We inspect harbour walls, dam intakes and moorings, and we build our own field equipment. Divers are slow to mobilise and may not enter most intakes, so we need a tethered underwater observation vehicle (ROV) that shows a pilot at the surface a lit, steady picture. Two people launch it over a boat's rail, in fresh or salt water.

The pilot has to creep sideways along a wall while facing it, turn on the spot, and look up or down without moving off. If power fails, the vehicle must come up by itself. Customers often add a sonar or gauge underneath. A damaged outside unit must be changed at the quay with hand tools, without opening the sealed electronics.

Our surface unit and 200 m tether exist already. The tether is 8 mm thick, has two supply cores that also carry the data, and an earth core. Its mesh grip ends in a shackle with a 12 mm pin.

| Need | Target or limit |
|---|---|
| Depth | 150 m, IP68 |
| Supply | 300 V DC, 1,300 W continuous |
| Size, without the loose tether | 700 x 550 x 400 mm |
| Mass in air | 30 kg at most |
| Speed ahead | 1 m/s in still water |
| Current from the side | hold at 0.5 m/s, with 20 m of tether in the stream |
| View | lit, 40° above to 40° below level |
| Trim in fresh water | 1 to 5 N light, within 3° of level |
| Added equipment | 3 kg, weighed in water |
| Snatch on the tether | 800 N |
| Quantity | 30 a year |
| Build cost, without surface unit and tether | €9,000 |

**Design reasoning**

**Holding still beside a wall**

The side current sets the thrust. A body 590 mm long and 330 mm high, on skids of 460 x 30 mm, shows 0.209 m² to it. At 0.5 m/s and a drag coefficient of 1.2 that is 31 N, and 20 m of 8 mm tether adds 24 N, so I need 55 N sideways. Ahead at 1 m/s, a front of 480 x 330 mm drags about 79 N at a coefficient of 1, tether not counted.

One sideways thruster of 40 N would lose to that current. Four level thrusters, each turned 30° from the centre line, give 4 x 40 x cos 30° = 139 N ahead and 4 x 40 x sin 30° = 80 N sideways, and they also turn the vehicle. Turned 45°, they would give 113 N both ways, but I prefer the reserve ahead. Two vertical ones amidships add 80 N up or down. The streams of the level thrusters pass through large windows in the side plates and the frame's open ends, and the vertical ones blow through openings in the bottom plate.

**Six motors without shaft seals**

A sealed motor would need a rotating seal against 15 bar, six times over. I use flooded outrunners with potted windings, driving the propellers directly. Each gives 0.5 N m at 3,000 rpm, which is 157 W at the shaft from 204 W of supply. An 88 mm propeller with a 40 mm hub in a duct needs at least 58 W of flow power for 40 N, so the thrust is plausible. It still has to be measured.

The duct's throat is 90 mm, which leaves 1 mm round the blades. The 316 shaft runs in two acetal bushes wetted by the water. With 50 N, a quarter over the rated thrust, on a flange of 127 mm² net, the pressure is 0.4 MPa. A collar takes the reverse thrust. Three propellers are right-handed and three left-handed.

Motor bases, nose cones and propellers are four shapes. At a guessed €8,000 a mould they would cost €32,000, or over €1,000 a vehicle in the first year, so the cost aim rules moulds out. I have them sintered from PA12 powder, and the base's bush seats reamed in line. The ducts are turned from acetal tube.

**A frame that weighs nothing in water**

The frame is two 15 mm side plates with a deck and a bottom plate of 12 mm between them, all routed from HDPE. The same outlines in 4 mm aluminium would weigh about 3.4 kg in water and ask for 5.7 litres more foam, nearly half the float again. HDPE holds threads poorly, so eighteen M6 screws pull on steel cross dowels, and 6 mm pins locate the plates. The side plates brace the frame lengthwise. Crosswise it has only bolted edges, so four 6 mm stainless stays run slantwise from the bottom plate to the housing's saddles.

The float is a routed foam block of 400 kg/m³, 76 mm high. It holds 12.9 litres, which lifts 76 N net. A solid underside would add about 3 litres. Cancelling that lift with steel would bring 3.2 kg in all, over half of the mass I have in hand, so I hollow it by 35 mm and let the hollow flood.

Foam above and steel below keep the vehicle upright. Four corner weights of 0.30 kg and eight keel plates of 0.38 kg make the trim. For added equipment, the corner weights and three keel plates from each end come off: 3.5 kg of steel, or 3.0 kg in water. Four holes at 160 x 100 mm take the equipment. On the side plates' feet alone the vehicle would clear only 24 mm of it, and would need blocks for anything deeper. Two skids of 12 mm HDPE, bolted inside the feet and bearing on the bottom plate from below, reach 30 mm lower and clear 54 mm. Salt water asks for about one more keel plate at each end.

**Looking up and down**

The vertical thrusters sit amidships and can't pitch the vehicle, so the camera has to tilt. A camera tilting behind a dome would leave the lamps behind. I tilt the whole pod, with both lamps clamped under it, on an axis that crosses the lens's. The head then stays 1 mm behind the bow over its whole travel. It weighs about 1.2 kg, centred some 20 mm under the axis, so at 45° it asks for 0.17 N m. The underwater servo gives 1 N m steadily and 2.9 N m at stall. A pin in a slot stops the head at 47° each way.

**Keeping 15 bar out and the heat moving**

I design for 1.6 MPa. The power and control electronics share one 6061-T6 tube, 130 mm outside and 118 mm inside. Two tubes would need four caps and leads between them. At the 120 mm sealing bores the wall is 5 mm, and the hoop stress is 1.6 x 65 / 5 = 21 MPa. The 6 mm wall buckles near 18 MPa of pressure by the long-tube formula. A cap's 17 mm floor sees 1.24 x 1.6 x (53/17)² = 19 MPa before its holes raise it. Each cap has two O-rings, and its radial screws enter outside them. The camera's 10 mm acrylic window spans 46 mm and sees about 10 MPa.

Two bought 24 V converters of 1,000 W each feed three thrusters through fuses. A third, of 100 W, feeds everything else, so a blocked propeller can't load the picture's own 24 V, only the 300 V that all three share. Each large converter sheds about 36 W through the tray and an aluminium rail to the tube. The soft pad between rail and tube costs about 5 K. Tube, caps, pod and lamps are hard anodised, and zinc anodes guard housing and pod.

**Leads, pull and service**

Eleven wet-mate sockets and the tail's own sit in the rear cap, so thrusters, lamps, camera, servo and depth sensor unplug without opening the housing. Screwed into the cap with its lead inside, the depth sensor could only be changed with the housing open, so it sits in a clip under the deck on a lead of its own. Its 3.3 V passes 100 ohms, which hold a cut lead to 33 mA and keep the controller alive. Thruster leads snap into guides in the housing's straps. The front starboard lead has spare length close to two propellers, so I fold it and tie it to itself and to both starboard stays.

The tether's shackle pulls on a 5 mm stainless eye under the deck, and the cable tail bears nothing. At 800 N the metal round the eye's hole, at its thinnest 10 x 5 mm on each side, sees about 8 MPa.

Assembly starts with the thrusters, the tray on its rear cap, and the tilting head. The housing closes and is vacuum-tested. Housing, stays, level thrusters and tilting head go onto the deck. The deck is set on the stays above the bottom plate, the side plates go on with the vertical thrusters, then the skids, the leads and the float. A level thruster leaves with three M5 bolts once the float is off. That is slower than I would like, but the float has to lie flat on the deck.

**Against the brief**

- Depth: to be tested. The stresses are low, and the housing's sockets and the servo are rated for 200 m or more. The tether plug's depth rating is still to be confirmed, and so is the foam's, which mustn't crush or soak at 1.6 MPa.
- Supply: missed with a fouled propeller, otherwise to be tested, with a cap in the controller. Six thrusters at rated load and everything else would take 1,270 W, and converter losses would make it about 1,340 W, 3% too much. The speed controllers' own limit of 12 A each doesn't prevent that, so the controller holds the six thrusters to 1,170 W in sum. With 46 W for the rest and 72 W of losses that is 1,288 W. It reckons the watts from its own commands, by a table to be taken when the thrust is measured. It can't see a fouled propeller: at 12 A one draws 288 W instead of 195 W, and takes the supply to about 1,390 W. No table cures that, so the limit must come down to 8.1 A each, which holds the six to 1,166 W whatever they meet and costs each about 5% of its power. The tether's own loss isn't counted yet: its cores' resistance must be asked for, and the loss taken off the thrusters' share. The four level thrusters alone take 816 W, so the cap costs neither speed nor hold, and the lower limit costs only about 3% of their thrust.
- Size: met in length and width, at 624 mm over the tow eye and 495 mm over the screw heads. The height isn't settled, at about 393 mm from the skids to the top of the tail's arch. The arch is bent cable, so that height has to be measured, and the tether post shortened if it passes 400 mm.
- Mass: estimated at 25.7 kg, to be weighed.
- Launch by two: not shown. Each lifts about 13 kg, but the float backs the side plates' upper slots and leaves fingers only 16 mm. Hands also fit under the top edges of the side windows, but that hold has to be tried over a rail, and handles or pockets in the foam added if it fails.
- Speed and side current: to be tested. The estimates are 139 N against 79 N, and 80 N against 55 N. Both count on 40 N astern as well, since two of the four level thrusters always run backwards, and the duct isn't shaped for that. Ahead, the 60 N to spare must also cover the tether's drag and the thrust lost at speed, both still to be worked out.
- View: met, 45° each way in use.
- Trim: to be tested in a tank. I expect 2 N light and within 1° of level, but the foam's real density will move it. So light, it comes up slowly without power, and only if the tether weighs next to nothing in water. Over 150 m, 2 N is 1.4 g a metre, so the tether must be weighed in water and, if it is heavier, carry pressure-proof floats, which add drag in a current. The model leaves out the tether and any floats on it.
- Added equipment: met for weight, at 3.0 kg, and for equipment up to 54 mm deep. Anything deeper needs blocks, since much taller skids would break the height limit. Missed for power and data: the rear cap has no spare socket, and the modem's one Ethernet port serves the camera. The front cap must take a socket for both; its branch inside has to be worked out, and its watts must come off the thrusters' 1,170 W. The model doesn't have this socket yet.
- Snatch: to be tested. The eye is lightly stressed, but its joint to the deck has to be pulled at 800 N.
- Change at the quay: met for thrusters, camera, lamps, servo and depth sensor, which all unplug outside the housing.
- Quantity: not shown. No piece that we make needs a mould, but the hours for each vehicle have to be reckoned.
- Cost: not costed. Printed and turned thruster parts and flat routed plates serve it, but the bought motors, converters and twelve wet-mate pairs must be priced against the €9,000 before release.

The weak spots are the tied lead, which must be retied whenever the front starboard thruster is changed, and the water-wetted bushes, which mustn't run long in air.

design.py (build123d, millimetres) builds the pieces and their assembly, and ends with product, the parts list, where each made piece names the folder of its shop programs. Its other words: bodies: what moves as one, the first standing still; joins: how the copies of a body hold; joints: a tree, each at 0 in the pose drawn; stops: copies that meet at the end of a range; cables: drawn only; order: each copy with the way it comes from, and how far; show: about six seconds of the product at work; carries: the load of its use; yearly: how many are made in a year; spec: the ratings, loads, sizes and flows of such a product; drives: what moves each axis; tools: tool points with their payload. Part 1 of 3:

FILE: design.py
"""Tethered observation ROV: plate frame, foam float, six flooded thrusters, tilting camera. x forward, y to port, z up."""
from math import cos, degrees, hypot, radians, sin, tan

from build123d import *


# ---------------------------------------------------------------- frame
LENGTH, WIDTH, HEIGHT = 590, 480, 360  # heights count from the floor under the skids
SIDE_T, PLATE_T = 15, 12
INNER = WIDTH / 2 - SIDE_T
SHOULDER_R, KNEE_Z, KNEE_R, FOOT_X, FOOT_R, EDGE_R = 55, 144, 60, 250, 25, 3
WINDOW_X, WINDOW_TOP, WINDOW_LOW, WINDOW_KNEE, WINDOW_FOOT = 257, 256, 72, 152, 222
WINDOW_TOP_R, WINDOW_LOW_R = 40, 20
SLOT_X, SLOT_Z, SLOT_L, SLOT_W = 161, 313, 212, 34
BOTTOM_Z, BOTTOM_L, DECK_Z = 54, 520, 272
BOTTOM_TOP, DECK_TOP = BOTTOM_Z + PLATE_T, DECK_Z + PLATE_T
BOLT_PITCH, BOLT_L, BOLT_DEPTH = 115, 35, 21
BOTTOM_BOLTS = [k * BOLT_PITCH for k in (-2, -1, 0, 1, 2)]
DECK_BOLTS = [k * BOLT_PITCH for k in (-2, -1, 1, 2)]
DOWEL_D, DOWEL_L, DOWEL_Y, DOWEL_FLOOR = 10, 10, 214, 1.5  # the cross dowels stand in blind holes
FRAME_PIN, FRAME_PIN_IN, FRAME_PINS = (6, 20), 12, (-1.5 * BOLT_PITCH, 1.5 * BOLT_PITCH)  # locate the side plates
PIN_GRIP, PIN_PLAY, PIN_SPARE = 0.1, 0.1, 1  # a dowel pin's tight and slip holes in plastics, and the room at its tip
PAYLOAD_PITCH = (160, 100)
SKID_HALF, SKID_H, SKID_R, SKID_BOLTS = 230, 30, 20, [(x, BOTTOM_Z - 12) for x in (-135, 135)]  # clear of the anchors' and weights' screws
WASH_L, WASH_Y0, WASH_Y1, OPENING_R = 170, 90, 205, 12
PORT_X0, PORT_X1, PORT_W = 122, 184, 102
TRAPEZOID = [(104, 68), (208, 68), (208, 122), (104, 194)]
FLOOD_HOLES = [((0, 0), 120, 150), ((-140, 0), 56, 150), ((-255, 115), 44, 110), ((-255, -115), 44, 110)]
SIDES = (-1, 1)
CORNERS = [(1, -1), (1, 1), (-1, -1), (-1, 1)]

# ---------------------------------------------------------------- screws
PITCH = {2: 0.4, 2.5: 0.45, 3: 0.5, 4: 0.7, 5: 0.8, 6: 1, 10: 1.5, 14: 1.5, 25: 1.5}
TAP_DRILL = {2: 1.6, 2.5: 2.05, 3: 2.5, 4: 3.3, 5: 4.2, 6: 5, 10: 8.5, 14: 12.5, 25: 23.5}
CLEAR = {2: 2.4, 2.5: 2.9, 3: 3.4, 4: 4.5, 5: 5.5, 6: 6.6}
HEAD = {2: 3.8, 2.5: 4.5, 3: 5.5, 4: 7, 5: 8.5, 6: 10}
KEY = {2: 1.5, 2.5: 2, 3: 2.5, 4: 3, 5: 4, 6: 5}
WASHER = {3: (3.2, 7, 0.5), 4: (4.3, 9, 0.8), 5: (5.3, 10, 1), 6: (6.4, 12, 1.6)}
SINK_D = {4: 9, 6: 13.5}
FINE = 1.5  # pitch of the bezel threads

# ---------------------------------------------------------------- float
FLOAT_H, FLOAT_HALF = HEIGHT - DECK_TOP, INNER - 1
NOTCH_W, NOTCH_X, NOTCH_R, LOBE_R = 100, 100, 20, 18
BAY_R, FLOAT_EDGE_R = 59, 5
WELL_X, WELL_Y, WELL_D, WELL_DEPTH = 168, 115, 24, 16
SPACER_FLATS, SPACER_L, SPACER_THREAD, FLOAT_BOLT_D, FLOAT_WASHER = 10, FLOAT_H - WELL_DEPTH, 15, 12.5, (6.4, 18, 1.6)
HOLLOW_DEPTH, HOLLOW_R, HOLLOW_FRONT, HOLLOW_BACK = 35, 14, 120, -218
VENT_D, VENT_AT = 4, (-7, 7)  # in the floor of each after well
RECESS_X0, RECESS_X1, RECESS_W, RECESS_DEPTH = 165, 251, 196, 54  # takes the camera's cheeks and servo

# ---------------------------------------------------------------- thruster: z along the shaft, nose up, pad toward +x
THRUSTER_X, THRUSTER_Y, THRUSTER_Z, VECTOR = 176, 160, 179, 30
DUCT_R, DUCT_HALF, THROAT_R, TAIL_R = 54, 30, 45, 48
LIP_R, BELL_Z, WAIST_Z = 2, 14, -4
PAD_X, PAD_CIRCLE = 52, 11
PILOT_D, PILOT_L, PILOT_PLAY = 8, 3, 0.2  # locates a pylon in the deck
INSERT_D, INSERT_L, PIN, PIN_IN = 4, 6, (4, 10), 5  # threaded inserts and the clocking pin of a pad
VERTICAL_Y = INNER - PAD_X
ARM_Z, ARM_SEAT, ARM_SINK_D = 21.5, 49.4, 6.2
FOOT_W, FOOT_H, FOOT_IN, FOOT_OUT, FOOT_CORNER, FOOT_PLAY = 7, 11, 38, 47.4, 2, 0.4
HUB_R, HUB_Z0, HUB_Z1, NOSE_SEAT, NOSE_TIP, NOSE_SCREW_R, NOSE_SCREW_Z = 20, 12, 28, 26, 58, 12.5, 33
STEM_D, STEM_Z, LEAD_R, LEAD_HOLE = 12, -10, 12.5, 6.6
NOSE_SINK_D, NOSE_LAND_Z = 6.2, 43  # the lead's hole and the screws' wells open on a level land, so that they leave no feather edge
STATOR_D, STATOR_Z0, STATOR_Z1, ROTOR_D, ROTOR_Z, ROTOR_SCREW_R = 28, -8, 10, 35, -18, 10
FLUSH_D, BLEED_D, BLEED_R = 4, 3, 11  # let the air out of the rotor's bell and the nose cone, and water through
SHAFT_D, SHAFT_PLAY, SHAFT_PRESS, SHAFT_TOP, SHAFT_FLAT, FLAT_W, END_PLAY = 5, 0.1, 0.03, 35, 2, 5, 0.1  # the play outlasts a bush closing and swelling by 0.06
BUSH_D, BUSH_L, BUSH_PRESS, BUSH_FLANGE_D, BUSH_FLANGE_T = 8, 7, 0.08, 15, 2
WATER_GROOVE = (1.5, 0.5)  # width and depth, across the thrust face
COLLAR_D, COLLAR_L, COLLAR_SCREW_L = BUSH_FLANGE_D, 6, 5
COLLAR_Z, THRUST_Z = NOSE_SEAT + BUSH_FLANGE_T + END_PLAY, STEM_Z - BUSH_FLANGE_T - END_PLAY
PROP_R, BLADES, BLADE_Z, BLADE_EDGE, PROP_SEAT, SPINNER_TIP = 44, 3, -3, 1.1, -22, -44
BLADE_SECTIONS = [(12, 24, 3.6, 40), (22, 32, 3.2, 28), (34, 40, 2.6, 20), (45, 36, 2, 15)]  # radius, chord, thickness, angle
PYLON_D, PYLON_H, PYLON_FLOOR, PYLON_BORE = 40, DECK_Z - THRUSTER_Z - PAD_X, 8, 6.5
PYLON_CIRCLE, PYLON_ANGLES, PIN_ANGLE, PYLON_TAP, PYLON_SINK = 14, (135, 225, 315), 45, 15, (11, 6.5)
DIAMOND = [(PAD_CIRCLE, 0), (0, PAD_CIRCLE), (-PAD_CIRCLE, 0), (0, -PAD_CIRCLE)]

# ---------------------------------------------------------------- electronics housing
HOUSING_X, HOUSING_Z, TUBE_D, TUBE_BORE, TUBE_L = -20, 170, 130, 118, 320
SEAL_D, SEAL_L, MOUTH_D, MOUTH_L, LEAD_IN, PAD_LEAD_IN = 120, 30, 122, 8.5, 3, 4
PRY_X, PRY_DEPTH = 61.5, 3  # a lever's slot on each side of a cap's flange
CAP_FLANGE, CAP_SPIGOT, CAP_FLOOR, CAP_POCKET, CAP_PLAY = 8, 28, 9, 106, 0.1
GROOVES, GROOVE_W, GROOVE_D = (13, 20), 4.8, 114.4  # glands for 3.5 mm cord, ISO 3601
CAP_SCREW_Z, CAP_SCREW_ANGLES = 5, (90, 210, 330)
ENTRY_R, ENTRY_ANGLES, TETHER_ENTRY, ANODE_Y, TRAY_SCREW_X = 42, range(15, 360, 30), 14, -16, 17
ENTRY_L, ENTRY_THREAD = 22, 14
SOCKET_L, SOCKET_DEPTH, SLEEVE_Z0, SLEEVE_Z1, SLEEVE_WALL = 20, 8, 10, 26, 2
LEAD_NOSE, LEAD_PLUG_L, TAIL_NOSE, TAIL_PLUG_L = 12, 44, 16, 50  # M12 x 1 and M16 x 1 for the plugs' locking sleeves
SADDLE_T, SADDLE_HALF, SADDLE_TOP_HALF, SADDLE_GAP, SADDLE_SCREW, CLAMP_SCREW, EAR_H, EAR_IN = 15, 92, 105, 1, 72, 82, 16, 73
LOOM_Z, LOOM_L, LOOM_W = 253, 110, 18  # passes a lead's plug
GUIDE_R, GUIDE_ANGLES, GUIDE_D, GUIDE_THROAT = 80, (50, 61, 72), 8, 5  # a thruster's lead is pushed in from the side

# ---------------------------------------------------------------- tray and boards: origin amidships on the housing's axis
TRAY_T, TRAY_BEND_R, TRAY_W, TRAY_NECK, TRAY_FOOT_H, TRAY_SHOULDER, TRAY_END = 3, 3, 105, 50, 25, -150, 128
TRAY_BACK = HOUSING_X + CAP_FLOOR - TUBE_L / 2
SIGNAL_X, DROP_X = -20, 116
TRAY_SLOTS = [((SIGNAL_X, 0), 10, 54), *[((SIGNAL_X, s * 39), 10, 10) for s in SIDES], *[((DROP_X, s * 26), 10, 20) for s in SIDES]]
BOARD_T, STANDOFF_D = 1.6, 4.2
CONTROL_X, CONTROL_L, CONTROL_W, CONTROL_POST = -72, 76, 88, 25
CONTROL_HOLES = [(sx * 23, sy * 36) for sx, sy in CORNERS]
FUSE_X, FUSE_Y, FUSE_L, FUSE_W, FUSE_POST = 50, 26.5, 70, 50, 10
FUSE_HOLES = [(x, sy * 20.5) for x in (-12, 24) for sy in SIDES]
FUSE_OUTLETS, FUSE_INLET_X = (-16, 0, 16), 18.5
ESC_X, ESC_L, ESC_W, ESC_H, ESC_SCREW, UNIT_SOCKET = CONTROL_X, 40, 16, 9.5, 10, 4
ESC_YS = [(k - 2.5) * 17.5 for k in range(6)]
SIGNAL_YS = [y - 5 * (1 if y > 0 else -1) for y in ESC_YS]
REAR_PLUGS = {"depth": -37, "lamp 1": -26, "supply": 0, "lamp 2": 14, "servo": 26, "leak": 37}
FRONT_PLUGS = {"modem": -12.5, "modem supply": 12.5}
MODEM_X, MODEM_L, MODEM_W, MODEM_H, MODEM_SCREW = CONTROL_X, 58, 50, 17, (24, 20)
MODEM_SOCKETS = {"camera": (-1, -11, 13), "serial": (1, -12.5, 12.5), "line": (1, -8.5, 5), "supply": (1, 12.5, 5)}  # end, y, height
AUX_X, AUX_L, AUX_W, AUX_SCREW = -130, 37, 62, (14, 26)
CONVERTER_X, CONVERTER_Y, CONVERTER_L, CONVERTER_W, CONVERTER_H = 48, 24, 111, 36, 9
CONVERTER_HOLES = [(sx * 40, sy * 14) for sx, sy in CORNERS]
INLET_L, INLET_W, INLET_PITCH = 80, 102, 7.62
INLET_HOLES = [(sx * 30, sy * 47) for sx, sy in CORNERS]
INLET_OUTLETS = {"starboard": -25.5, "modem": -8.5, "auxiliary": 8.5, "port": 25.5}
CONTROL_POSTS = [(CONTROL_X + x, y) for x, y in CONTROL_HOLES]
FUSE_POSTS = [(FUSE_X + x, s * FUSE_Y + y) for s in SIDES for x, y in FUSE_HOLES]
INLET_SCREWS = [(CONVERTER_X + x, y) for x, y in INLET_HOLES]
ESC_SCREWS = [(ESC_X + s * ESC_SCREW, y) for y in ESC_YS for s in SIDES]
MODEM_HOLES, AUX_HOLES = ([(s * x, s * y) for s in SIDES] for x, y in (MODEM_SCREW, AUX_SCREW))
CONVERTER_SCREWS = [(CONVERTER_X + x, s * CONVERTER_Y + y) for s in SIDES for x, y in CONVERTER_HOLES]
UNIT_SCREWS = CONVERTER_SCREWS + [(MODEM_X + x, y) for x, y in MODEM_HOLES] + [(AUX_X + x, y) for x, y in AUX_HOLES]
RAIL_L, RAIL_IN, RAIL_LOW, RAIL_TOP, RAIL_LEG, RAIL_TAP = 94, 43, -15, 25, TRAY_W / 2, 8  # the leg bears on the tray's edge
THERMAL_PAD_T, THERMAL_PAD_SQUEEZE = 3, 0.7  # bore, rail and tray move the squeeze by 0.17 at most, the pad's thickness by 0.3
RAIL_R = TUBE_BORE / 2 - THERMAL_PAD_T + THERMAL_PAD_SQUEEZE
RAIL_HOLES = [(k * 40, 48) for k in (-1, 0, 1)]
RAIL_TOP_HOLES = [(x, y) for x, y in INLET_HOLES if y > 0]
RAIL_SCREWS = [(CONVERTER_X + x, s * y) for s in SIDES for x, y in RAIL_HOLES]
EARTH_Y, EARTH_LUG_T, EARTH_BARREL, LEAK_Y = 30, 0.8, (6.5, 9), -49

# ---------------------------------------------------------------- camera pod: z along the lens, from the back face
CAMERA_X, CAMERA_Z, POD_D, BARREL_D, POD_BORE = 198, 323, 76, 70, 50
BACK_T, BACK_SPIGOT, RING_Z, POD_END, POD_THREAD = 8, 8, 17, 72, 68
BACK_SCREW_R, BACK_GROOVE, MODULE_HOLE, MODULE_POST = 31, (10.5, 2.7, 46.8), 14, 30
POD_WAIST, POD_ANODE, POD_ANODE_R, ANODE_D, ANODE_H = 46, 18, 19, 24, 10
POD_SEAL = (56, 2.6, 1.5)  # mean diameter, width and depth of the window's gland
POD_WINDOW, POD_FRONT = (62, 10), 86
THREAD_L, RELIEF_L, RELIEF_DEPTH = 9, 3, 1.2
TILT_X, TILT_RANGE, STOP_R = 228, 47, 18  # the axis crosses the lens's, so that pod and lamps stay behind the bow; the controller keeps 2 degrees off the stops
CHEEK_Y, CHEEK_T, CHEEK_X0, CHEEK_X1, CHEEK_TOP, CHEEK_SCREWS, STOP_SLOT = 48, 15, -42, 22, 14, (-32, 12), 5
CRADLE_T, CRADLE_LOW, CRADLE_TOP, CRADLE_GAP, CRADLE_PLAY, CRADLE_SCREW, CRADLE_SET = 24, -44, 12, 0.3, 0.1, 6, 42
CRADLE_HALF = CHEEK_Y - CRADLE_GAP
CLIP_HOLES, CLIP_REACH, CLIP_R, CLIP_T, CLIP_PILOT = [(262, 116), (210, 58)], 9, 2.7, 2, 2.3
SENSOR_D, SENSOR_L, SENSOR_CLIP_AT, SENSOR_REACH, SENSOR_CLIP_R = 12, 30, (-205, -78), 14, 7.5  # the depth sensor, under the deck's stern
CAMERA_LEAD_D, SERVO_LEAD_D, SERVO_WAY, SERVO_WAY_D = 5, 3, (180, 84), 20  # the hole in the deck passes the servo's plug
SERVO_X, SERVO_L, SERVO_W, SERVO_SHAFT, PIVOT_D = -10, 40, 20, 6, 8  # standard-size servo case
SERVO_HOLES = [(SERVO_X + sx * 24, sy * 5) for sx, sy in CORNERS]

# ---------------------------------------------------------------- lamps: they hang under the pod and tilt with it
LAMP_X, LAMP_Y, LAMP_DROP, LAMP_D, LAMP_END, LAMP_THREAD, LAMP_BORE, LAMP_FLOOR = 187, 21, 65, 34, 41, 33, 22, 31
LAMP_SEAL, LAMP_WINDOW, LAMP_FRONT, LAMP_BEZEL_D, LED_SCREW = (25.5, 2.1, 1.15), (30, 6), 50, 39, 8
HOLDER_T, HOLDER_R, HOLDER_TOP, HOLDER_SCREW, HOLDER_CLEAR, LUG_HALF, LUG_Y, PINCH_Y, SLIT = 12, 23, 39, (38, 31), 1.5, 10, -32, -26.5, 3

# ---------------------------------------------------------------- stays, ballast, tether
STAY_X, STAY_LOW, STAY_HIGH, STAY_D = 100, (198, 79), (92, 256), 6
EYE_D, EYE_W, EYE_REACH, EYE_GRIP, STAY_THREAD = 20, 9, 30, 10, 18  # rod ends to ISO 12240-4, series K
STAY_SPAN = hypot(STAY_LOW[0] - STAY_HIGH[0], STAY_LOW[1] - STAY_HIGH[1])
STAY_L = round(STAY_SPAN - 2 * (EYE_REACH - EYE_GRIP))
SADDLE_FACE = STAY_X - EYE_W / 2 - WASHER[6][2]  # a washer keeps the rod end's shank off the saddle
ANCHOR_D, ANCHOR_H, ANCHOR_FLAT, ANCHOR_STUD = 16, 21, 5, 22
ANCHOR_X = STAY_X + EYE_W / 2 + ANCHOR_FLAT
WEIGHT_X, WEIGHT_Y, WEIGHT_SIZE, WEIGHT_PITCH = 174, 199, (64, 30, 20), 20
KEEL_X, KEEL_PITCH, KEEL_PLATE, KEEL_R = 228, 136, (40, 400, 3), 5
KEEL_STACKS = {1: 3, -1: 5}  # plates at bow and stern: level and 2 N light in fresh water
POST_X, POST_D, POST_H, POST_FLANGE, POST_CIRCLE, POST_WAY = -200, 34, 54, (56, 12), 22, 24  # its bore passes the tail's inner plug
POST_HOLE = 44  # passes the tail's outer plug, so that the float comes right off
GLAND_M, GLAND_H, GLAND_THREAD, TETHER_D = 25, 25, 8, 8  # M25 x 1.5, EN 60423
TOW_X, TOW_T, TOW_HOLE, TOW_R, TOW_FRONT, TOW_HALF, TOW_BOLT_XS, TOW_BOLT_Y = -312, 5, 14, 17, -238, 40, (-250, -280), 22
SPLICE_AT, SPLICE_WAY = (-290, -19, 374), (-0.74, -0.40, -0.54)
JOINER_AT, JOINER_WAY, JOINER_L = (-320, -184, 92), (0, -0.2, -0.98), 34
PLUG_AT, PLUG_WAY, PLUG_D, PLUG_L, PLUG_NOSE_L = (-292, -234, 20), (0.56, -0.83, 0), 40, 142, 24
TIES, TIE_PITCH = [(28, -196, 178), (78, -196, 171)], 6.2
STAY_TIE_AT, STAY_TIE_RUN = 14, (-22, 34)  # a tie above the middle of each starboard stay, and the lead's run along the stay below and above it

DOWN = (Align.CENTER, Align.CENTER, Align.MAX)
UP = (Align.CENTER, Align.CENTER, Align.MIN)


# ================================================================ features
def facing(at, way, x=None):
    """A place at a point, with its z along way."""
    return Location(Plane(origin=at, z_dir=way, x_dir=x))


def level(points, z):
    return [Pos(x, y, z) for x, y in points]


def polar(r, angle):
    return r * cos(radians(angle)), r * sin(radians(angle))


def holes(places, d, depth):
    with Locations(*places):
        Cylinder(d / 2, depth, align=DOWN, mode=Mode.SUBTRACT)


def drill_depth(m, depth):
    return depth + 3 * PITCH[m]


def tapped(places, m, depth):
    """Blind threads, drilled three pitches deeper."""
    holes(places, m, depth)
    holes(places, TAP_DRILL[m], drill_depth(m, depth))


def countersunk(places, m, depth):
    """For ISO 10642 heads."""
    holes(places, CLEAR[m], depth)
    with Locations(*places):
        Cone(0, SINK_D[m] / 2, SINK_D[m] / 2, align=DOWN, mode=Mode.SUBTRACT)


def half_section(points):
    """The (radius, z) outline of a turned piece."""
    with BuildSketch(Plane.XZ) as section:
        Polygon(*points, align=None)
    return section.sketch


def rounded(points):
    """An outline through corners (x, y, radius)."""
    with BuildSketch() as shape:
        Polygon(*[p[:2] for p in points], align=None)
        for x, y, r in points:
            if r:
                fillet(shape.vertices().sort_by_distance((x, y, 0))[0], r)
    face = shape.sketch.faces()[0]
    return face if face.normal_at().Z > 0 else -face


def both_sides(points):
    """Corners on the +x side, completed by their mirror images."""
    return points + [(-x, y, r) for x, y, r in reversed(points)]


def hexagon(flats, z):
    with BuildSketch(Plane.XY.offset(z)) as shape:
        RegularPolygon(flats / 2, 6, major_radius=False)
    return shape.sketch


# ================================================================ frame
def edge_holes(xs):
    return [facing((x, s * INNER, PLATE_T / 2), (0, s, 0)) for s in SIDES for x in xs]


def dowel_holes(xs):
    return [(x, s * DOWEL_Y) for s in SIDES for x in xs]


def side_joints(bolts):
    """What holds a plate between the side plates: cross dowels, their screws' holes and two pins an edge."""
    holes(level(dowel_holes(bolts), PLATE_T), DOWEL_D, PLATE_T - DOWEL_FLOOR)
    holes(edge_holes(bolts), CLEAR[6], BOLT_DEPTH)
    holes(edge_holes(FRAME_PINS), FRAME_PIN[0] - PIN_GRIP, FRAME_PIN_IN)


PAD_PIN = polar(PYLON_CIRCLE, PIN_ANGLE)
SIDE_BOLTS = [(x, BOTTOM_Z + PLATE_T / 2) for x in BOTTOM_BOLTS] + [(x, DECK_Z + PLATE_T / 2) for x in DECK_BOLTS]
SIDE_PAD = (0, DECK_Z + PLATE_T / 2)
SIDE_DIAMOND = [(x, SIDE_PAD[1] + y) for x, y in DIAMOND]
SIDE_PINS = [facing((x, z + PLATE_T / 2, 0), (0, 0, -1)) for z in (BOTTOM_Z, DECK_Z) for x in FRAME_PINS]
SIDE_PAD_PIN = facing((PAD_PIN[1], SIDE_PAD[1] - PAD_PIN[0], 0), (0, 0, -1))
FRAME_PIN_SEAT, PIN_SEAT = FRAME_PIN[1] - FRAME_PIN_IN + PIN_SPARE, PIN[1] - PIN_IN + PIN_SPARE


def make_side_plate():
    with BuildPart() as plate:
        with BuildSketch():
            add(rounded(both_sides([(FOOT_X, SKID_H, FOOT_R), (LENGTH / 2, KNEE_Z, KNEE_R), (LENGTH / 2, HEIGHT, SHOULDER_R)])))
            add(rounded(both_sides([(WINDOW_FOOT, WINDOW_LOW, WINDOW_LOW_R), (WINDOW_X, WINDOW_KNEE, KNEE_R), (WINDOW_X, WINDOW_TOP, WINDOW_TOP_R)])), mode=Mode.SUBTRACT)
            with Locations((-SLOT_X, SLOT_Z), (SLOT_X, SLOT_Z)):
                SlotOverall(SLOT_L, SLOT_W, mode=Mode.SUBTRACT)
        extrude(amount=SIDE_T)
        fillet(plate.faces().sort_by(Axis.Z)[-1].edges(), EDGE_R)
        holes(level(SIDE_BOLTS + SKID_BOLTS, SIDE_T), CLEAR[6], SIDE_T)
        holes(level(SIDE_DIAMOND, SIDE_T), CLEAR[3], SIDE_T)
        holes(SIDE_PINS, FRAME_PIN[0] + PIN_PLAY, FRAME_PIN_SEAT)
        holes([SIDE_PAD_PIN], PIN[0] + PIN_PLAY, PIN_SEAT)
    return plate.part


def make_skid():
    """Bolted inside a side plate's foot; the bottom plate stands on its upper edge."""
    with BuildPart() as skid:
        extrude(rounded(both_sides([(SKID_HALF, BOTTOM_Z, 0), (SKID_HALF, 0, SKID_R)])), amount=PLATE_T)
        holes(level(SKID_BOLTS, PLATE_T), CLEAR[6], PLATE_T)
    return skid.part


WEIGHT_SCREWS = [(sx * WEIGHT_X + k * WEIGHT_PITCH, sy * WEIGHT_Y) for sx, sy in CORNERS for k in (-1, 0, 1)]
KEEL_SCREWS = [(s * KEEL_X, k * KEEL_PITCH) for s in (1, -1) for k in (-1, 0, 1)]
ANCHORS = [(sx * ANCHOR_X, sy * STAY_LOW[0]) for sx, sy in CORNERS]
PAYLOAD_HOLES = [(sx * PAYLOAD_PITCH[0] / 2, sy * PAYLOAD_PITCH[1] / 2) for sx, sy in CORNERS]


def make_bottom_plate():
    with BuildPart() as plate:
        with BuildSketch():
            Rectangle(BOTTOM_L, 2 * INNER)
            with Locations(*[(0, s * (WASH_Y0 + WASH_Y1) / 2) for s in SIDES]):
                RectangleRounded(WASH_L, WASH_Y1 - WASH_Y0, OPENING_R, mode=Mode.SUBTRACT)
            with Locations(*[(s * (PORT_X0 + PORT_X1) / 2, 0) for s in SIDES]):
                RectangleRounded(PORT_X1 - PORT_X0, PORT_W, OPENING_R, mode=Mode.SUBTRACT)
            for sx, sy in CORNERS:
                add(rounded([(sx * x, sy * y, OPENING_R) for x, y in TRAPEZOID]), mode=Mode.SUBTRACT)
        extrude(amount=PLATE_T)
        side_joints(BOTTOM_BOLTS)
        holes(level(KEEL_SCREWS + ANCHORS + PAYLOAD_HOLES, PLATE_T), CLEAR[6], PLATE_T)
        holes(level(WEIGHT_SCREWS, PLATE_T), CLEAR[5], PLATE_T)
    return plate.part


def notches():
    """The camera's notch and the bays of the two vertical thrusters."""
    with BuildSketch() as cuts:
        with Locations((NOTCH_X, 0)):
            RectangleRounded(LENGTH / 2, NOTCH_W, NOTCH_R, align=(Align.MIN, Align.CENTER))
        with Locations(*[(0, s * INNER) for s in SIDES]):
            SlotCenterToCenter(2 * PAD_X, 2 * BAY_R, rotation=90)
    return cuts.sketch


def thruster_place(sx, sy):
    nose_x, nose_y = polar(1, VECTOR)
    return facing((sx * THRUSTER_X, sy * THRUSTER_Y, THRUSTER_Z), (-sx * nose_x, sy * nose_y, 0), (0, 0, 1))


LEVEL_THRUSTERS = [thruster_place(sx, sy) for sx, sy in CORNERS]
THRUSTERS = LEVEL_THRUSTERS + [facing((0, s * VERTICAL_Y, SIDE_PAD[1]), (0, 0, -1), (0, s, 0)) for s in SIDES]
PAD = facing((PAD_X, 0, 0), (1, 0, 0), (0, 0, 1))
PYLONS = [(sx * THRUSTER_X, sy * THRUSTER_Y) for sx, sy in CORNERS]
PYLON_TAPS = [polar(PYLON_CIRCLE, a) for a in PYLON_ANGLES]
PYLON_BOLTS, PYLON_PINS = ([tuple((t * PAD * Pos(x, y)).position)[:2] for t in LEVEL_THRUSTERS for x, y in points] for points in (PYLON_TAPS, [PAD_PIN]))
WELLS = [(sx * WELL_X, sy * WELL_Y) for sx, sy in CORNERS]
SADDLE_SCREWS = [(sx * (SADDLE_FACE - SADDLE_T / 2), sy * SADDLE_SCREW) for sx, sy in CORNERS]
CHEEK_FEET = [(TILT_X + x, s * (CHEEK_Y + CHEEK_T / 2)) for s in SIDES for x in CHEEK_SCREWS]
POST_TAPS = [polar(POST_CIRCLE, a) for a in (0, 120, 240)]
POST_SCREWS = [(POST_X + x, y) for x, y in POST_TAPS]
TOW_BOLTS = [(x, s * TOW_BOLT_Y) for x in TOW_BOLT_XS for s in SIDES]


def make_deck():
    with BuildPart() as deck:
        with BuildSketch() as plan:
            Rectangle(LENGTH, 2 * INNER)
            add(notches(), mode=Mode.SUBTRACT)
            fillet([v for v in plan.vertices().group_by(Axis.X)[-1] if abs(v.Y) < NOTCH_W], LOBE_R)
            for at, length, width in FLOOD_HOLES:
                with Locations(at):
                    RectangleRounded(length, width, OPENING_R, mode=Mode.SUBTRACT)
        extrude(amount=PLATE_T)
        side_joints(DECK_BOLTS)
        # Holes for all that the deck carries
        holes(level(PYLONS, PLATE_T), PILOT_D, PLATE_T)
        holes(level(PYLON_PINS, PLATE_T), PIN[0] + PIN_PLAY, PLATE_T)
        holes(level(PYLON_BOLTS + POST_SCREWS, PLATE_T), CLEAR[5], PLATE_T)
        holes(level(PYLON_BOLTS, PLATE_T), *PYLON_SINK)
        holes(level(SADDLE_SCREWS + WELLS, PLATE_T), CLEAR[6], PLATE_T)
        holes(level(CHEEK_FEET, PLATE_T), CLEAR[4], PLATE_T)
        holes([Pos(*SERVO_WAY, PLATE_T)], SERVO_WAY_D, PLATE_T)
        holes(level([*CLIP_HOLES, SENSOR_CLIP_AT], PLATE_T), CLIP_PILOT, PLATE_T)
        holes([Pos(POST_X, 0, PLATE_T)], POST_WAY, PLATE_T)
        countersunk(level(TOW_BOLTS, PLATE_T), 6, PLATE_T)
    return deck.part


VENTS = [(x + VENT_AT[0], y + VENT_AT[1] * y / WELL_Y) for x, y in WELLS if x < 0]


def float_hollow():
    """One convex, free-flooding hollow with a way up at each corner (notch, bays, after wells, tether hole), so that it holds no air however the vehicle lies"""
    port = [(HOLLOW_FRONT, NOTCH_W / 2), (0, VERTICAL_Y), (-WELL_X, WELL_Y)]
    with BuildSketch() as hollow:
        Polygon(*port, (HOLLOW_BACK, 0), *[(x, -y) for x, y in reversed(port)], align=None)
        offset(amount=HOLLOW_R)
    return hollow.sketch


def float_recess():
    with BuildSketch() as recess:
        with Locations((RECESS_X0, 0)):
            RectangleRounded(RECESS_X1 - RECESS_X0, RECESS_W, HOLLOW_R, align=(Align.MIN, Align.CENTER))
    return recess.sketch


def make_float():
    with BuildPart() as block:
        with BuildSketch(Plane.XZ):
            add(rounded(both_sides([(LENGTH / 2, 0, 0), (LENGTH / 2, FLOAT_H, SHOULDER_R)])))
        extrude(amount=FLOAT_HALF, both=True)
        extrude(notches(), amount=FLOAT_H, mode=Mode.SUBTRACT)

        def on_skin(edge):
            p = edge.position_at(0.5)
            over = max(abs(p.X) - (LENGTH / 2 - SHOULDER_R), 0), max(p.Z - (FLOAT_H - SHOULDER_R), 0)
            return p.Z > 1 and abs(hypot(*over) - SHOULDER_R) < 0.01

        rim = [e for e in block.edges() if on_skin(e) and e.bounding_box().max.Y < NOTCH_W and e.bounding_box().min.Y > -NOTCH_W]
        fillet(rim, LOBE_R)
        sides = [e for e in block.edges() if on_skin(e) and min(abs(v.Y) for v in e.vertices()) > NOTCH_W]
        fillet(sides, FLOAT_EDGE_R)
        extrude(float_hollow(), amount=HOLLOW_DEPTH, mode=Mode.SUBTRACT)
        extrude(float_recess(), amount=RECESS_DEPTH, mode=Mode.SUBTRACT)
        holes(level(WELLS, FLOAT_H), WELL_D, WELL_DEPTH)
        holes(level(WELLS, FLOAT_H), FLOAT_BOLT_D, FLOAT_H)
        holes(level(VENTS, SPACER_L), VENT_D, SPACER_L - HOLLOW_DEPTH)
        holes([Pos(POST_X, 0, FLOAT_H)], POST_HOLE, FLOAT_H)
    return block.part


def make_float_spacer():
    """Stands on the deck and takes the screw's load, so that the foam isn't crushed."""
    with BuildPart() as spacer:
        extrude(hexagon(SPACER_FLATS, 0), amount=SPACER_L)
        holes([Pos(0, 0, SPACER_L), facing((0, 0, 0), (0, 0, -1))], 6, SPACER_THREAD)
    return spacer.part


WEIGHT_HOLES = [(k * WEIGHT_PITCH, 0) for k in (-1, 0, 1)]
KEEL_HOLES = [(0, k * KEEL_PITCH) for k in (-1, 0, 1)]


def make_corner_weight():
    with BuildPart() as bar:
        Box(*WEIGHT_SIZE, align=UP)
        holes(level(WEIGHT_HOLES, WEIGHT_SIZE[2]), 5, WEIGHT_SIZE[2])
    return bar.part


def make_keel_plate():
    """Stacked under bow and stern, and taken off or moved one by one to trim for a payload."""
    with BuildPart() as plate:
        with BuildSketch():
            RectangleRounded(*KEEL_PLATE[:2], KEEL_R)
        extrude(amount=KEEL_PLATE[2])
        holes(level(KEEL_HOLES, KEEL_PLATE[2]), CLEAR[6], KEEL_PLATE[2])
    return plate.part


def make_stay_rod():
    with BuildPart() as rod:
        Cylinder(STAY_D / 2, STAY_L)
        chamfer(rod.edges().filter_by(GeomType.CIRCLE), 0.7)
    return rod.part


ANCHOR_EYE = STAY_LOW[1] - BOTTOM_TOP
ANCHOR_OUTSIDE = [(2.3, -ANCHOR_STUD), (3, 0.7 - ANCHOR_STUD), (3, 0), (ANCHOR_D / 2, 0), (ANCHOR_D / 2, ANCHOR_H - 1), (ANCHOR_D / 2 - 1, ANCHOR_H)]
ANCHOR_STEP = 2


def make_stay_anchor():
    with BuildPart() as anchor:
        revolve(half_section([(0, -ANCHOR_STUD), *ANCHOR_OUTSIDE, (0, ANCHOR_H)]), Axis.Z)
        with Locations((-ANCHOR_FLAT, 0, ANCHOR_STEP)):
            Box(ANCHOR_D, ANCHOR_D, ANCHOR_H, align=(Align.MAX, Align.CENTER, Align.MIN), mode=Mode.SUBTRACT)
        holes([facing((-ANCHOR_FLAT, 0, ANCHOR_EYE), (-1, 0, 0))], 6, ANCHOR_D)
    return anchor.part


POST_OUTSIDE = [(POST_FLANGE[0] / 2 - 0.5, 0), (POST_FLANGE[0] / 2, 0.5), (POST_FLANGE[0] / 2, POST_FLANGE[1] - 0.5), (POST_FLANGE[0] / 2 - 0.5, POST_FLANGE[1]),
                (POST_D / 2, POST_FLANGE[1]), (POST_D / 2, POST_H - 0.5), (POST_D / 2 - 0.5, POST_H)]
POST_THREAD = 12


def make_tether_post():
    """Holds the gland that leads the tether's tail out of the float. The tether's pull goes to the tow eye."""
    with BuildPart() as post:
        revolve(half_section([(TAP_DRILL[GLAND_M] / 2, 0), *POST_OUTSIDE, (TAP_DRILL[GLAND_M] / 2, POST_H)]), Axis.Z)
        holes([Pos(0, 0, POST_H)], GLAND_M, POST_THREAD)
        holes(level(POST_TAPS, POST_FLANGE[1]), 5, POST_FLANGE[1])
    return post.part


def make_tow_eye():
    """The tether's mesh grip is shackled here."""
    tip = TOW_X - TOW_R * 2 ** 0.5
    with BuildPart() as eye:
        extrude(rounded([(TOW_FRONT, -TOW_HALF, 8), (TOW_FRONT, TOW_HALF, 8), (tip + TOW_HALF, TOW_HALF, 20), (tip, 0, TOW_R), (tip + TOW_HALF, -TOW_HALF, 20)]), amount=TOW_T)
        holes([Pos(TOW_X, 0, TOW_T)], TOW_HOLE, TOW_T)
        holes(level(TOW_BOLTS, TOW_T), CLEAR[6], TOW_T)
    return eye.part


# ================================================================ thruster
ARMS = [Rot(0, 0, a) for a in (0, 90, 180, 270)]
ARM_SCREWS = [arm * facing((ARM_SEAT, 0, ARM_Z), (1, 0, 0)) for arm in ARMS]
NOSE_SCREWS = [(0, s * NOSE_SCREW_R) for s in SIDES]
ROTOR_SCREWS = [(0, s * ROTOR_SCREW_R) for s in SIDES]
FLUSH_HOLES = [(s * ROTOR_SCREW_R, 0) for s in SIDES]
PAD_SCREWS = [PAD * Pos(x, y) for x, y in DIAMOND]
LIP = Vector(DUCT_R - LIP_R, DUCT_HALF - LIP_R)
BELL_R = ((LIP.X - THROAT_R) ** 2 + (LIP.Y - BELL_Z) ** 2 - LIP_R ** 2) / (2 * (LIP.X - THROAT_R - LIP_R))
BELL_END = tuple(LIP + (LIP - Vector(THROAT_R + BELL_R, BELL_Z)).normalized() * LIP_R)[:2]
TAPER_R = ((DUCT_R - TAIL_R) ** 2 + (DUCT_HALF + WAIST_Z) ** 2) / (2 * (DUCT_R - TAIL_R))


def foot_seats():
    with BuildSketch(Plane.XY.offset(ARM_Z - FOOT_H / 2)) as seats:
        with PolarLocations(FOOT_OUT, len(ARMS)):
            RectangleRounded(FOOT_OUT - FOOT_IN, FOOT_W + FOOT_PLAY, FOOT_CORNER, align=(Align.MAX, Align.CENTER))
    return seats.sketch


def make_duct():
    with BuildPart() as duct:
        with BuildSketch(Plane.XZ):
            with BuildLine():
                Polyline((TAIL_R, -DUCT_HALF), (THROAT_R, -DUCT_HALF), (THROAT_R, BELL_Z))
                RadiusArc((THROAT_R, BELL_Z), BELL_END, BELL_R)
                RadiusArc(BELL_END, (DUCT_R, LIP.Y), LIP_R)
                Line((DUCT_R, LIP.Y), (DUCT_R, WAIST_Z))
                RadiusArc((DUCT_R, WAIST_Z), (TAIL_R, -DUCT_HALF), TAPER_R)
            make_face()
        revolve(axis=Axis.Z)
        split(bisect_by=Plane(PAD), keep=Keep.BOTTOM)  # the flat that it is mounted by
        holes(PAD_SCREWS, INSERT_D, PAD_X - FOOT_IN)
        holes([PAD * Pos(*PAD_PIN)], PIN[0] - PIN_GRIP, PIN_IN)
        extrude(foot_seats(), amount=DUCT_HALF, mode=Mode.SUBTRACT)
        holes([screw * Pos(0, 0, DUCT_R - ARM_SEAT) for screw in ARM_SCREWS], ARM_SINK_D, DUCT_R - ARM_SEAT)
        holes(ARM_SCREWS, 3.2, 4)
    return duct.part


def make_motor_base():
    stem = STEM_D / 2 - 0.15  # bond line under the stator
    with BuildPart() as base:
        revolve(half_section([(0, STEM_Z), (stem - 0.4, STEM_Z), (stem, STEM_Z + 0.4), (stem, STATOR_Z1), (7, STATOR_Z1), (7, HUB_Z0), (HUB_R, HUB_Z0), (HUB_R, HUB_Z1),
                              (HUB_R - 2, HUB_Z1), (HUB_R - 2, NOSE_SEAT), (0, NOSE_SEAT)]), Axis.Z)
        for arm in ARMS:
            with BuildSketch(Plane(arm * facing((HUB_R - 1, 0, ARM_Z), (1, 0, 0), (0, 0, 1)))):
                Ellipse(FOOT_H / 2 - 0.5, 2.4)
            extrude(amount=FOOT_IN - HUB_R + 2)
        with BuildSketch(Plane.XY.offset(ARM_Z)):
            with PolarLocations((FOOT_IN + FOOT_OUT) / 2, len(ARMS)):
                RectangleRounded(FOOT_OUT - FOOT_IN, FOOT_W, FOOT_CORNER)
        extrude(amount=FOOT_H / 2, both=True)
        holes([Pos(0, 0, NOSE_SEAT)], BUSH_D, NOSE_SEAT - STEM_Z)
        chamfer([e for e in base.edges().filter_by(GeomType.CIRCLE) if abs(e.radius - BUSH_D / 2) < 0.01], 0.4)
        holes([Pos(-LEAD_R, 0, NOSE_SEAT)], LEAD_HOLE, NOSE_SEAT - HUB_Z0)
        holes([Pos(BLEED_R, 0, NOSE_SEAT)], BLEED_D, NOSE_SEAT - HUB_Z0)
        holes(level(NOSE_SCREWS, NOSE_SEAT), 2.3, 8)
        holes([arm * facing((FOOT_OUT, 0, ARM_Z), (1, 0, 0)) for arm in ARMS], 2.3, 8.3)
    return base.part


def make_nose_cone():
    with BuildPart() as cone:
        with BuildSketch(Plane.XZ):
            with BuildLine():
                Polyline((0, NOSE_TIP), (0, NOSE_SEAT), (HUB_R - 2.7, NOSE_SEAT), (HUB_R - 2.3, NOSE_SEAT + 0.4), (HUB_R - 2.3, HUB_Z1), (HUB_R, HUB_Z1))
                EllipticalCenterArc((0, HUB_Z1), HUB_R, NOSE_TIP - HUB_Z1, start_angle=0, arc_size=90)
            make_face()
        revolve(axis=Axis.Z)
        holes([Pos(0, 0, SHAFT_TOP + 2)], COLLAR_D + 1.4, SHAFT_TOP)
        with Locations((0, 0, NOSE_SEAT)):
            Box(BLEED_R + BLEED_D / 2, BLEED_D, BLEED_D, align=(Align.MIN, Align.CENTER, Align.MIN), mode=Mode.SUBTRACT)
        holes([Pos(-LEAD_R, 0, NOSE_TIP)], LEAD_HOLE, NOSE_TIP)
        holes(level(NOSE_SCREWS, NOSE_TIP), NOSE_SINK_D, NOSE_TIP - NOSE_SCREW_Z)
        holes(level(NOSE_SCREWS, NOSE_TIP), 3.2, NOSE_TIP)
        for (x, y), width in [((-LEAD_R, 0), LEAD_HOLE), *[(at, NOSE_SINK_D) for at in NOSE_SCREWS]]:
            with Locations(facing((x, y, NOSE_LAND_Z), (0, 0, 1), (x, y, 0))):
                Box(HUB_R, width, NOSE_TIP, align=(Align.MIN, Align.CENTER, Align.MIN), mode=Mode.SUBTRACT)
    return cone.part


def blade_section(r, chord, thickness, angle):
    """A lens, the same both ways so that it pushes ahead and astern."""
    with BuildSketch(Plane(origin=(r, 0, BLADE_Z), x_dir=(0, *polar(1, angle)), z_dir=(1, 0, 0))) as section:
        with BuildLine():
            for s in SIDES:
                ThreePointArc((s * chord / 2, s * BLADE_EDGE / 2), (0, s * thickness / 2), (-s * chord / 2, s * BLADE_EDGE / 2))
                Line((-s * chord / 2, s * BLADE_EDGE / 2), (-s * chord / 2, -s * BLADE_EDGE / 2))
        make_face()
    return section.sketch


def make_right_propeller():
    with BuildPart() as blade:
        loft([blade_section(*row).face() for row in BLADE_SECTIONS])
        Cylinder(PROP_R, 2 * DUCT_HALF, rotation=(0, 0, 180), mode=Mode.INTERSECT)
    with BuildPart() as screw:
        with BuildSketch(Plane.XZ):
            with BuildLine():
                Polyline((0, SPINNER_TIP), (0, STATOR_Z1), (HUB_R, STATOR_Z1), (HUB_R, ROTOR_Z))
                EllipticalCenterArc((0, ROTOR_Z), HUB_R, ROTOR_Z - SPINNER_TIP, start_angle=270, arc_size=90)
            make_face()
        revolve(axis=Axis.Z)
        with PolarLocations(0, BLADES, start_angle=60):
            add(blade.part)
        holes([Pos(0, 0, STATOR_Z1)], ROTOR_D + 0.4, STATOR_Z1 - ROTOR_Z)
        chamfer(screw.faces().sort_by(Axis.Z)[-1].inner_wires()[0].edges(), 0.5)
        holes(level(ROTOR_SCREWS, ROTOR_Z), CLEAR[3], DUCT_HALF)
        holes(level(ROTOR_SCREWS, PROP_SEAT), 6.2, DUCT_HALF)
        holes(level(FLUSH_HOLES, ROTOR_Z), FLUSH_D, DUCT_HALF)
    return screw.part


def make_left_propeller():
    with BuildPart() as screw:
        mirror(make_right_propeller(), Plane.XZ)
    return screw.part


BUSH_OUTSIDE = [((BUSH_D + BUSH_PRESS) / 2 - 0.3, -BUSH_L), ((BUSH_D + BUSH_PRESS) / 2, 0.8 - BUSH_L), ((BUSH_D + BUSH_PRESS) / 2, 0), (BUSH_FLANGE_D / 2, 0), (BUSH_FLANGE_D / 2, BUSH_FLANGE_T)]


def make_bush():
    """Knurled outside; its flange is caught between the base and the collar or rotor, and four grooves feed it with water."""
    with BuildPart() as bush:
        revolve(half_section([(SHAFT_D / 2, -BUSH_L), *BUSH_OUTSIDE, (SHAFT_D / 2, BUSH_FLANGE_T)]), Axis.Z)
        with Locations(*[Pos(0, 0, BUSH_FLANGE_T) * Rot(0, 0, a) for a in (0, 90)]):
            Box(2 * BUSH_FLANGE_D, *WATER_GROOVE, align=DOWN, mode=Mode.SUBTRACT)
    return bush.part


SET_SCREW_Z = COLLAR_Z + COLLAR_L / 2


def make_shaft():
    """The rotor's seat is knurled, the journal ground."""
    with BuildPart() as shaft:
        with Locations((0, 0, ROTOR_Z)):
            Cylinder((SHAFT_D - SHAFT_PLAY) / 2, SHAFT_TOP - ROTOR_Z, align=UP)
            Cylinder((SHAFT_D + SHAFT_PRESS) / 2, THRUST_Z - ROTOR_Z, align=UP)
        ends = shaft.edges().filter_by(GeomType.CIRCLE).sort_by(Axis.Z)
        chamfer([ends[0], ends[-1]], 0.4)
        with Locations((SHAFT_FLAT, 0, SET_SCREW_Z)):
            Box(SHAFT_D, SHAFT_D, FLAT_W, align=(Align.MIN, Align.CENTER, Align.CENTER), mode=Mode.SUBTRACT)
    return shaft.part


def make_collar():
    with BuildPart() as collar:
        Cylinder(COLLAR_D / 2, COLLAR_L, align=UP)
        chamfer(collar.edges().filter_by(GeomType.CIRCLE), 0.3)
        holes([Pos(0, 0, COLLAR_L)], SHAFT_D, COLLAR_L)
        holes([facing((COLLAR_D / 2, 0, COLLAR_L / 2), (1, 0, 0))], 3, COLLAR_D / 2)
    return collar.part


PYLON_PILOT = (PILOT_D - PILOT_PLAY) / 2
PYLON_OUTSIDE = [(PYLON_D / 2 - 0.5, 0), (PYLON_D / 2, 0.5), (PYLON_D / 2, PYLON_H - 0.5), (PYLON_D / 2 - 0.5, PYLON_H), (PYLON_PILOT, PYLON_H),
                 (PYLON_PILOT, PYLON_H + PILOT_L - 0.5), (PYLON_PILOT - 0.5, PYLON_H + PILOT_L)]


def make_pylon():
    """Screwed to its thruster on the bench, then to the deck; a pin at each end lets it fit one way only."""
    with BuildPart() as pylon:
        revolve(half_section([(0, 0), *PYLON_OUTSIDE, (0, PYLON_H + PILOT_L)]), Axis.Z)
        holes(level(DIAMOND, PYLON_H), CLEAR[3], PYLON_H)
        holes(level(DIAMOND, PYLON_H), PYLON_BORE, PYLON_H - PYLON_FLOOR)
        tapped(level(PYLON_TAPS, PYLON_H), 5, PYLON_TAP)
        holes([Pos(*PAD_PIN, PYLON_H)], PIN[0] - PIN_GRIP, PIN_IN)
        holes([facing((*PAD_PIN, 0), (0, 0, -1))], PIN[0] + PIN_PLAY, PIN_SEAT)
    return pylon.part


def make_stator():
    """Nine wound teeth round a ring, potted."""
    with BuildPart() as stator:
        with Locations((0, 0, STATOR_Z0)):
            Cylinder(STATOR_D / 2, STATOR_Z1 - STATOR_Z0, align=UP)
        with PolarLocations(STATOR_D / 2, 9):
            Box(3, 1.6, 2 * DUCT_HALF, mode=Mode.SUBTRACT)
        holes([Pos(0, 0, STATOR_Z1)], STEM_D, STATOR_Z1 - STATOR_Z0)
    return stator.part


def make_rotor():
    """An iron bell lined with twelve magnets, vented through its floor."""
    floor = ROTOR_Z + 5
    with BuildPart() as rotor:
        revolve(half_section([(SHAFT_D / 2, ROTOR_Z), (ROTOR_D / 2 - 0.5, ROTOR_Z), (ROTOR_D / 2, ROTOR_Z + 0.5), (ROTOR_D / 2, STATOR_Z1), (ROTOR_D / 2 - 1.3, STATOR_Z1),
                              (ROTOR_D / 2 - 1.3, floor), (BUSH_FLANGE_D / 2, floor), (BUSH_FLANGE_D / 2, THRUST_Z), (SHAFT_D / 2, THRUST_Z)]), Axis.Z)
        with Locations((0, 0, (STATOR_Z0 + STATOR_Z1) / 2)):
            with PolarLocations(STATOR_D / 2 + 1.5, 12):
                Box(2, 6, STATOR_Z1 - STATOR_Z0 - 2)
        holes(level(ROTOR_SCREWS, floor), 3, 5)
        holes(level(FLUSH_HOLES, floor), FLUSH_D, 5)
    return rotor.part


# ================================================================ electronics housing
TUBE_END = [(MOUTH_D / 2 + 0.5, 0), (MOUTH_D / 2, 0.5), (MOUTH_D / 2, MOUTH_L), (SEAL_D / 2, MOUTH_L + LEAD_IN), (SEAL_D / 2, SEAL_L), (TUBE_BORE / 2, SEAL_L + PAD_LEAD_IN)]  # radius, depth
TUBE_SCREWS = [facing((*polar(TUBE_D / 2, a), s * (TUBE_L / 2 - CAP_SCREW_Z)), (*polar(1, a), 0)) for s in SIDES for a in CAP_SCREW_ANGLES]


def make_housing_tube():
    with BuildPart() as tube:
        inside = [(r, depth - TUBE_L / 2) for r, depth in TUBE_END] + [(r, TUBE_L / 2 - depth) for r, depth in reversed(TUBE_END)]
        revolve(half_section([*inside, (TUBE_D / 2, TUBE_L / 2), (TUBE_D / 2, -TUBE_L / 2)]), Axis.Z)
        countersunk(TUBE_SCREWS, 4, 6)
    return tube.part


CAP_LAND, CAP_SEAL = (MOUTH_D - 2 * CAP_PLAY) / 2, (SEAL_D - CAP_PLAY) / 2
CAP_OUTSIDE = [(TUBE_D / 2 - 1, -CAP_FLANGE), (TUBE_D / 2, 1 - CAP_FLANGE), (TUBE_D / 2, 0), (CAP_LAND, 0), (CAP_LAND, MOUTH_L - 0.5), (CAP_SEAL, MOUTH_L + 0.5),
               (CAP_SEAL, CAP_SPIGOT - 1.5), (CAP_SEAL - 0.6, CAP_SPIGOT)]
CAP_INSIDE = [(CAP_POCKET / 2 + 1, CAP_SPIGOT), (CAP_POCKET / 2, CAP_SPIGOT - 1), (CAP_POCKET / 2, CAP_FLOOR)]
CAP_SCREWS = [facing((*polar(CAP_LAND, a), CAP_SCREW_Z), (*polar(1, a), 0)) for a in CAP_SCREW_ANGLES]
ENTRIES = [polar(ENTRY_R, a) for a in ENTRY_ANGLES]
TRAY_SCREWS = [(s * TRAY_SCREW_X, TETHER_ENTRY) for s in SIDES]
FLOOR_TAPS, CAP_TAP = [*TRAY_SCREWS, (0, EARTH_Y)], 8

def gland(z, width, root, top):
    return half_section([(root / 2, z), (top / 2, z), (top / 2, z + width), (root / 2, z + width)])


def end_cap(anode_y):
    """z = 0 bears on the tube's end, and the spigot points up."""
    with BuildPart() as cap:
        revolve(half_section([(0, -CAP_FLANGE), *CAP_OUTSIDE, *CAP_INSIDE, (0, CAP_FLOOR)]), Axis.Z)
        for z in GROOVES:
            revolve(gland(z, GROOVE_W, GROOVE_D, TUBE_D), Axis.Z, mode=Mode.SUBTRACT)
        with PolarLocations(PRY_X, 2):
            Box(TUBE_D, TUBE_D, PRY_DEPTH, align=(Align.MIN, Align.CENTER, Align.MAX), mode=Mode.SUBTRACT)
        tapped(CAP_SCREWS, 4, CAP_TAP)
        tapped([facing((0, anode_y, -CAP_FLANGE), (0, 0, -1))], 5, CAP_TAP)
    return cap.part


def make_front_cap():
    return end_cap(0)


def make_rear_cap():
    with BuildPart() as cap:
        add(end_cap(ANODE_Y))
        holes(level(ENTRIES, CAP_FLOOR), 10, CAP_FLOOR + CAP_FLANGE)  # M10 x 1.5 for the bulkhead sockets
        holes([Pos(0, TETHER_ENTRY, CAP_FLOOR)], 14, CAP_FLOOR + CAP_FLANGE)  # M14 x 1.5 for the tether's
        tapped(level(FLOOR_TAPS, CAP_FLOOR), 4, CAP_TAP)
    return cap.part


SADDLE_TOP = DECK_Z - HOUSING_Z
SADDLE_EYES = [(s * STAY_HIGH[0], STAY_HIGH[1] - HOUSING_Z) for s in SIDES]
SADDLE_EDGE_HOLES = [facing((s * SADDLE_SCREW, SADDLE_TOP, SADDLE_T / 2), (0, 1, 0)) for s in SIDES] + [facing((s * CLAMP_SCREW, SADDLE_GAP / 2, SADDLE_T / 2), (0, -1, 0)) for s in SIDES]
STRAP_SCREWS = [facing((s * CLAMP_SCREW, -EAR_H, SADDLE_T / 2), (0, -1, 0)) for s in SIDES]
GUIDES = [(s * polar(GUIDE_R, a)[0], -polar(GUIDE_R, a)[1]) for s in SIDES for a in GUIDE_ANGLES]
SADDLE_TAP = 18


def make_saddle():
    with BuildPart() as saddle:
        with BuildSketch():
            add(rounded(both_sides([(SADDLE_HALF, SADDLE_GAP / 2, 2), (SADDLE_HALF, 55, 12), (SADDLE_TOP_HALF, 72, 12), (SADDLE_TOP_HALF, SADDLE_TOP, 2)])))
            Circle(TUBE_D / 2, mode=Mode.SUBTRACT)
            with Locations((0, LOOM_Z - HOUSING_Z)):
                SlotOverall(LOOM_L, LOOM_W, mode=Mode.SUBTRACT)
        extrude(amount=SADDLE_T)
        holes(level(SADDLE_EYES, SADDLE_T), 6, SADDLE_T)
        tapped(SADDLE_EDGE_HOLES, 6, SADDLE_TAP)
    return saddle.part


def strap_outline():
    with BuildSketch() as outline:
        add(rounded(both_sides([(EAR_IN, -SADDLE_HALF, 66), (EAR_IN, -EAR_H, 3.5), (SADDLE_HALF, -EAR_H, 2), (SADDLE_HALF, -SADDLE_GAP / 2, 2)])))
        Circle(TUBE_D / 2, mode=Mode.SUBTRACT)
    return outline.sketch


def make_strap():
    with BuildPart() as strap:
        extrude(strap_outline(), amount=SADDLE_T)
        holes(level(GUIDES, SADDLE_T), GUIDE_D, SADDLE_T)
        with Locations(*[facing((x, y, 0), (0, 0, 1), (x, y, 0)) for x, y in GUIDES]):
            Box(SADDLE_T, GUIDE_THROAT, SADDLE_T, align=(Align.MIN, Align.CENTER, Align.MIN), mode=Mode.SUBTRACT)
        holes(STRAP_SCREWS, CLEAR[6], EAR_H)
    return strap.part


TRAY_FLAT = TRAY_BACK + TRAY_T + TRAY_BEND_R  # where the bend begins
TRAY_LEAD_HOLE = 11


def tray_plan(back):
    """The shelf from x = back forward, with its lead slots."""
    with BuildSketch() as plan:
        half = [(back, TRAY_NECK / 2, 0), (TRAY_SHOULDER, TRAY_NECK / 2, 4), (TRAY_SHOULDER, TRAY_W / 2, 4), (TRAY_END, TRAY_W / 2, 4)]
        add(rounded(half + [(x, -y, r) for x, y, r in reversed(half)]))
        for at, length, width in TRAY_SLOTS:
            with Locations(at):
                RectangleRounded(length, width, 4, mode=Mode.SUBTRACT)
    return plan.sketch


def make_tray():
    with BuildPart() as tray:
        extrude(tray_plan(TRAY_FLAT), amount=TRAY_T / 2, both=True)
        with BuildSketch(Plane.XZ):
            with Locations((TRAY_FLAT, TRAY_T / 2 + TRAY_BEND_R)):
                Circle(TRAY_BEND_R + TRAY_T)
                Circle(TRAY_BEND_R, mode=Mode.SUBTRACT)
                Rectangle(TRAY_NECK, TRAY_NECK, align=Align.MAX, mode=Mode.INTERSECT)
            with Locations((TRAY_BACK, TRAY_T / 2 + TRAY_BEND_R)):
                Rectangle(TRAY_T, TRAY_FOOT_H - TRAY_T / 2 - TRAY_BEND_R, align=Align.MIN)
        extrude(amount=TRAY_NECK / 2, both=True)
        holes([facing((TRAY_BACK, y, z), (-1, 0, 0)) for y, z in TRAY_SCREWS], CLEAR[4], TRAY_T)
        holes([facing((TRAY_BACK, 0, TETHER_ENTRY), (-1, 0, 0))], TRAY_LEAD_HOLE, TRAY_T)
        holes(level(CONTROL_POSTS + FUSE_POSTS, TRAY_T / 2), STANDOFF_D, TRAY_T)
        holes(level(UNIT_SCREWS, TRAY_T / 2), 3, TRAY_T)
        holes(level(ESC_SCREWS, TRAY_T / 2), 2.5, TRAY_T)
        holes(level(RAIL_SCREWS, TRAY_T / 2), CLEAR[3], TRAY_T)
    return tray.part


def make_heat_rail():
    """Carries a converter's 36 W from the tray's edge to the tube, steadies the tray's free end and bears the inlet board."""
    with BuildPart() as rail:
        with BuildSketch(Plane.YZ):
            Circle(RAIL_R)
            with Locations((RAIL_IN, RAIL_LOW)):
                Rectangle(RAIL_R, RAIL_TOP - RAIL_LOW, align=Align.MIN, mode=Mode.INTERSECT)
            with Locations((RAIL_LEG, TRAY_T / 2)):
                Rectangle(RAIL_R, RAIL_R, align=Align.MAX, mode=Mode.SUBTRACT)
        extrude(amount=RAIL_L / 2, both=True)
        tapped([facing((x, y, TRAY_T / 2), (0, 0, -1)) for x, y in RAIL_HOLES], 3, RAIL_TAP)
        tapped(level(RAIL_TOP_HOLES, RAIL_TOP), 3, RAIL_TAP)
    return rail.part


def make_thermal_pad():
    with BuildPart() as pad:
        with BuildSketch(Plane.YZ):
            Circle(RAIL_R + THERMAL_PAD_T)
            Circle(RAIL_R, mode=Mode.SUBTRACT)
            with Locations((RAIL_IN, RAIL_LOW + 1)):
                Rectangle(RAIL_R, RAIL_TOP - RAIL_LOW - 2, align=Align.MIN, mode=Mode.INTERSECT)
        extrude(amount=RAIL_L / 2 - 2, both=True)
    return pad.part
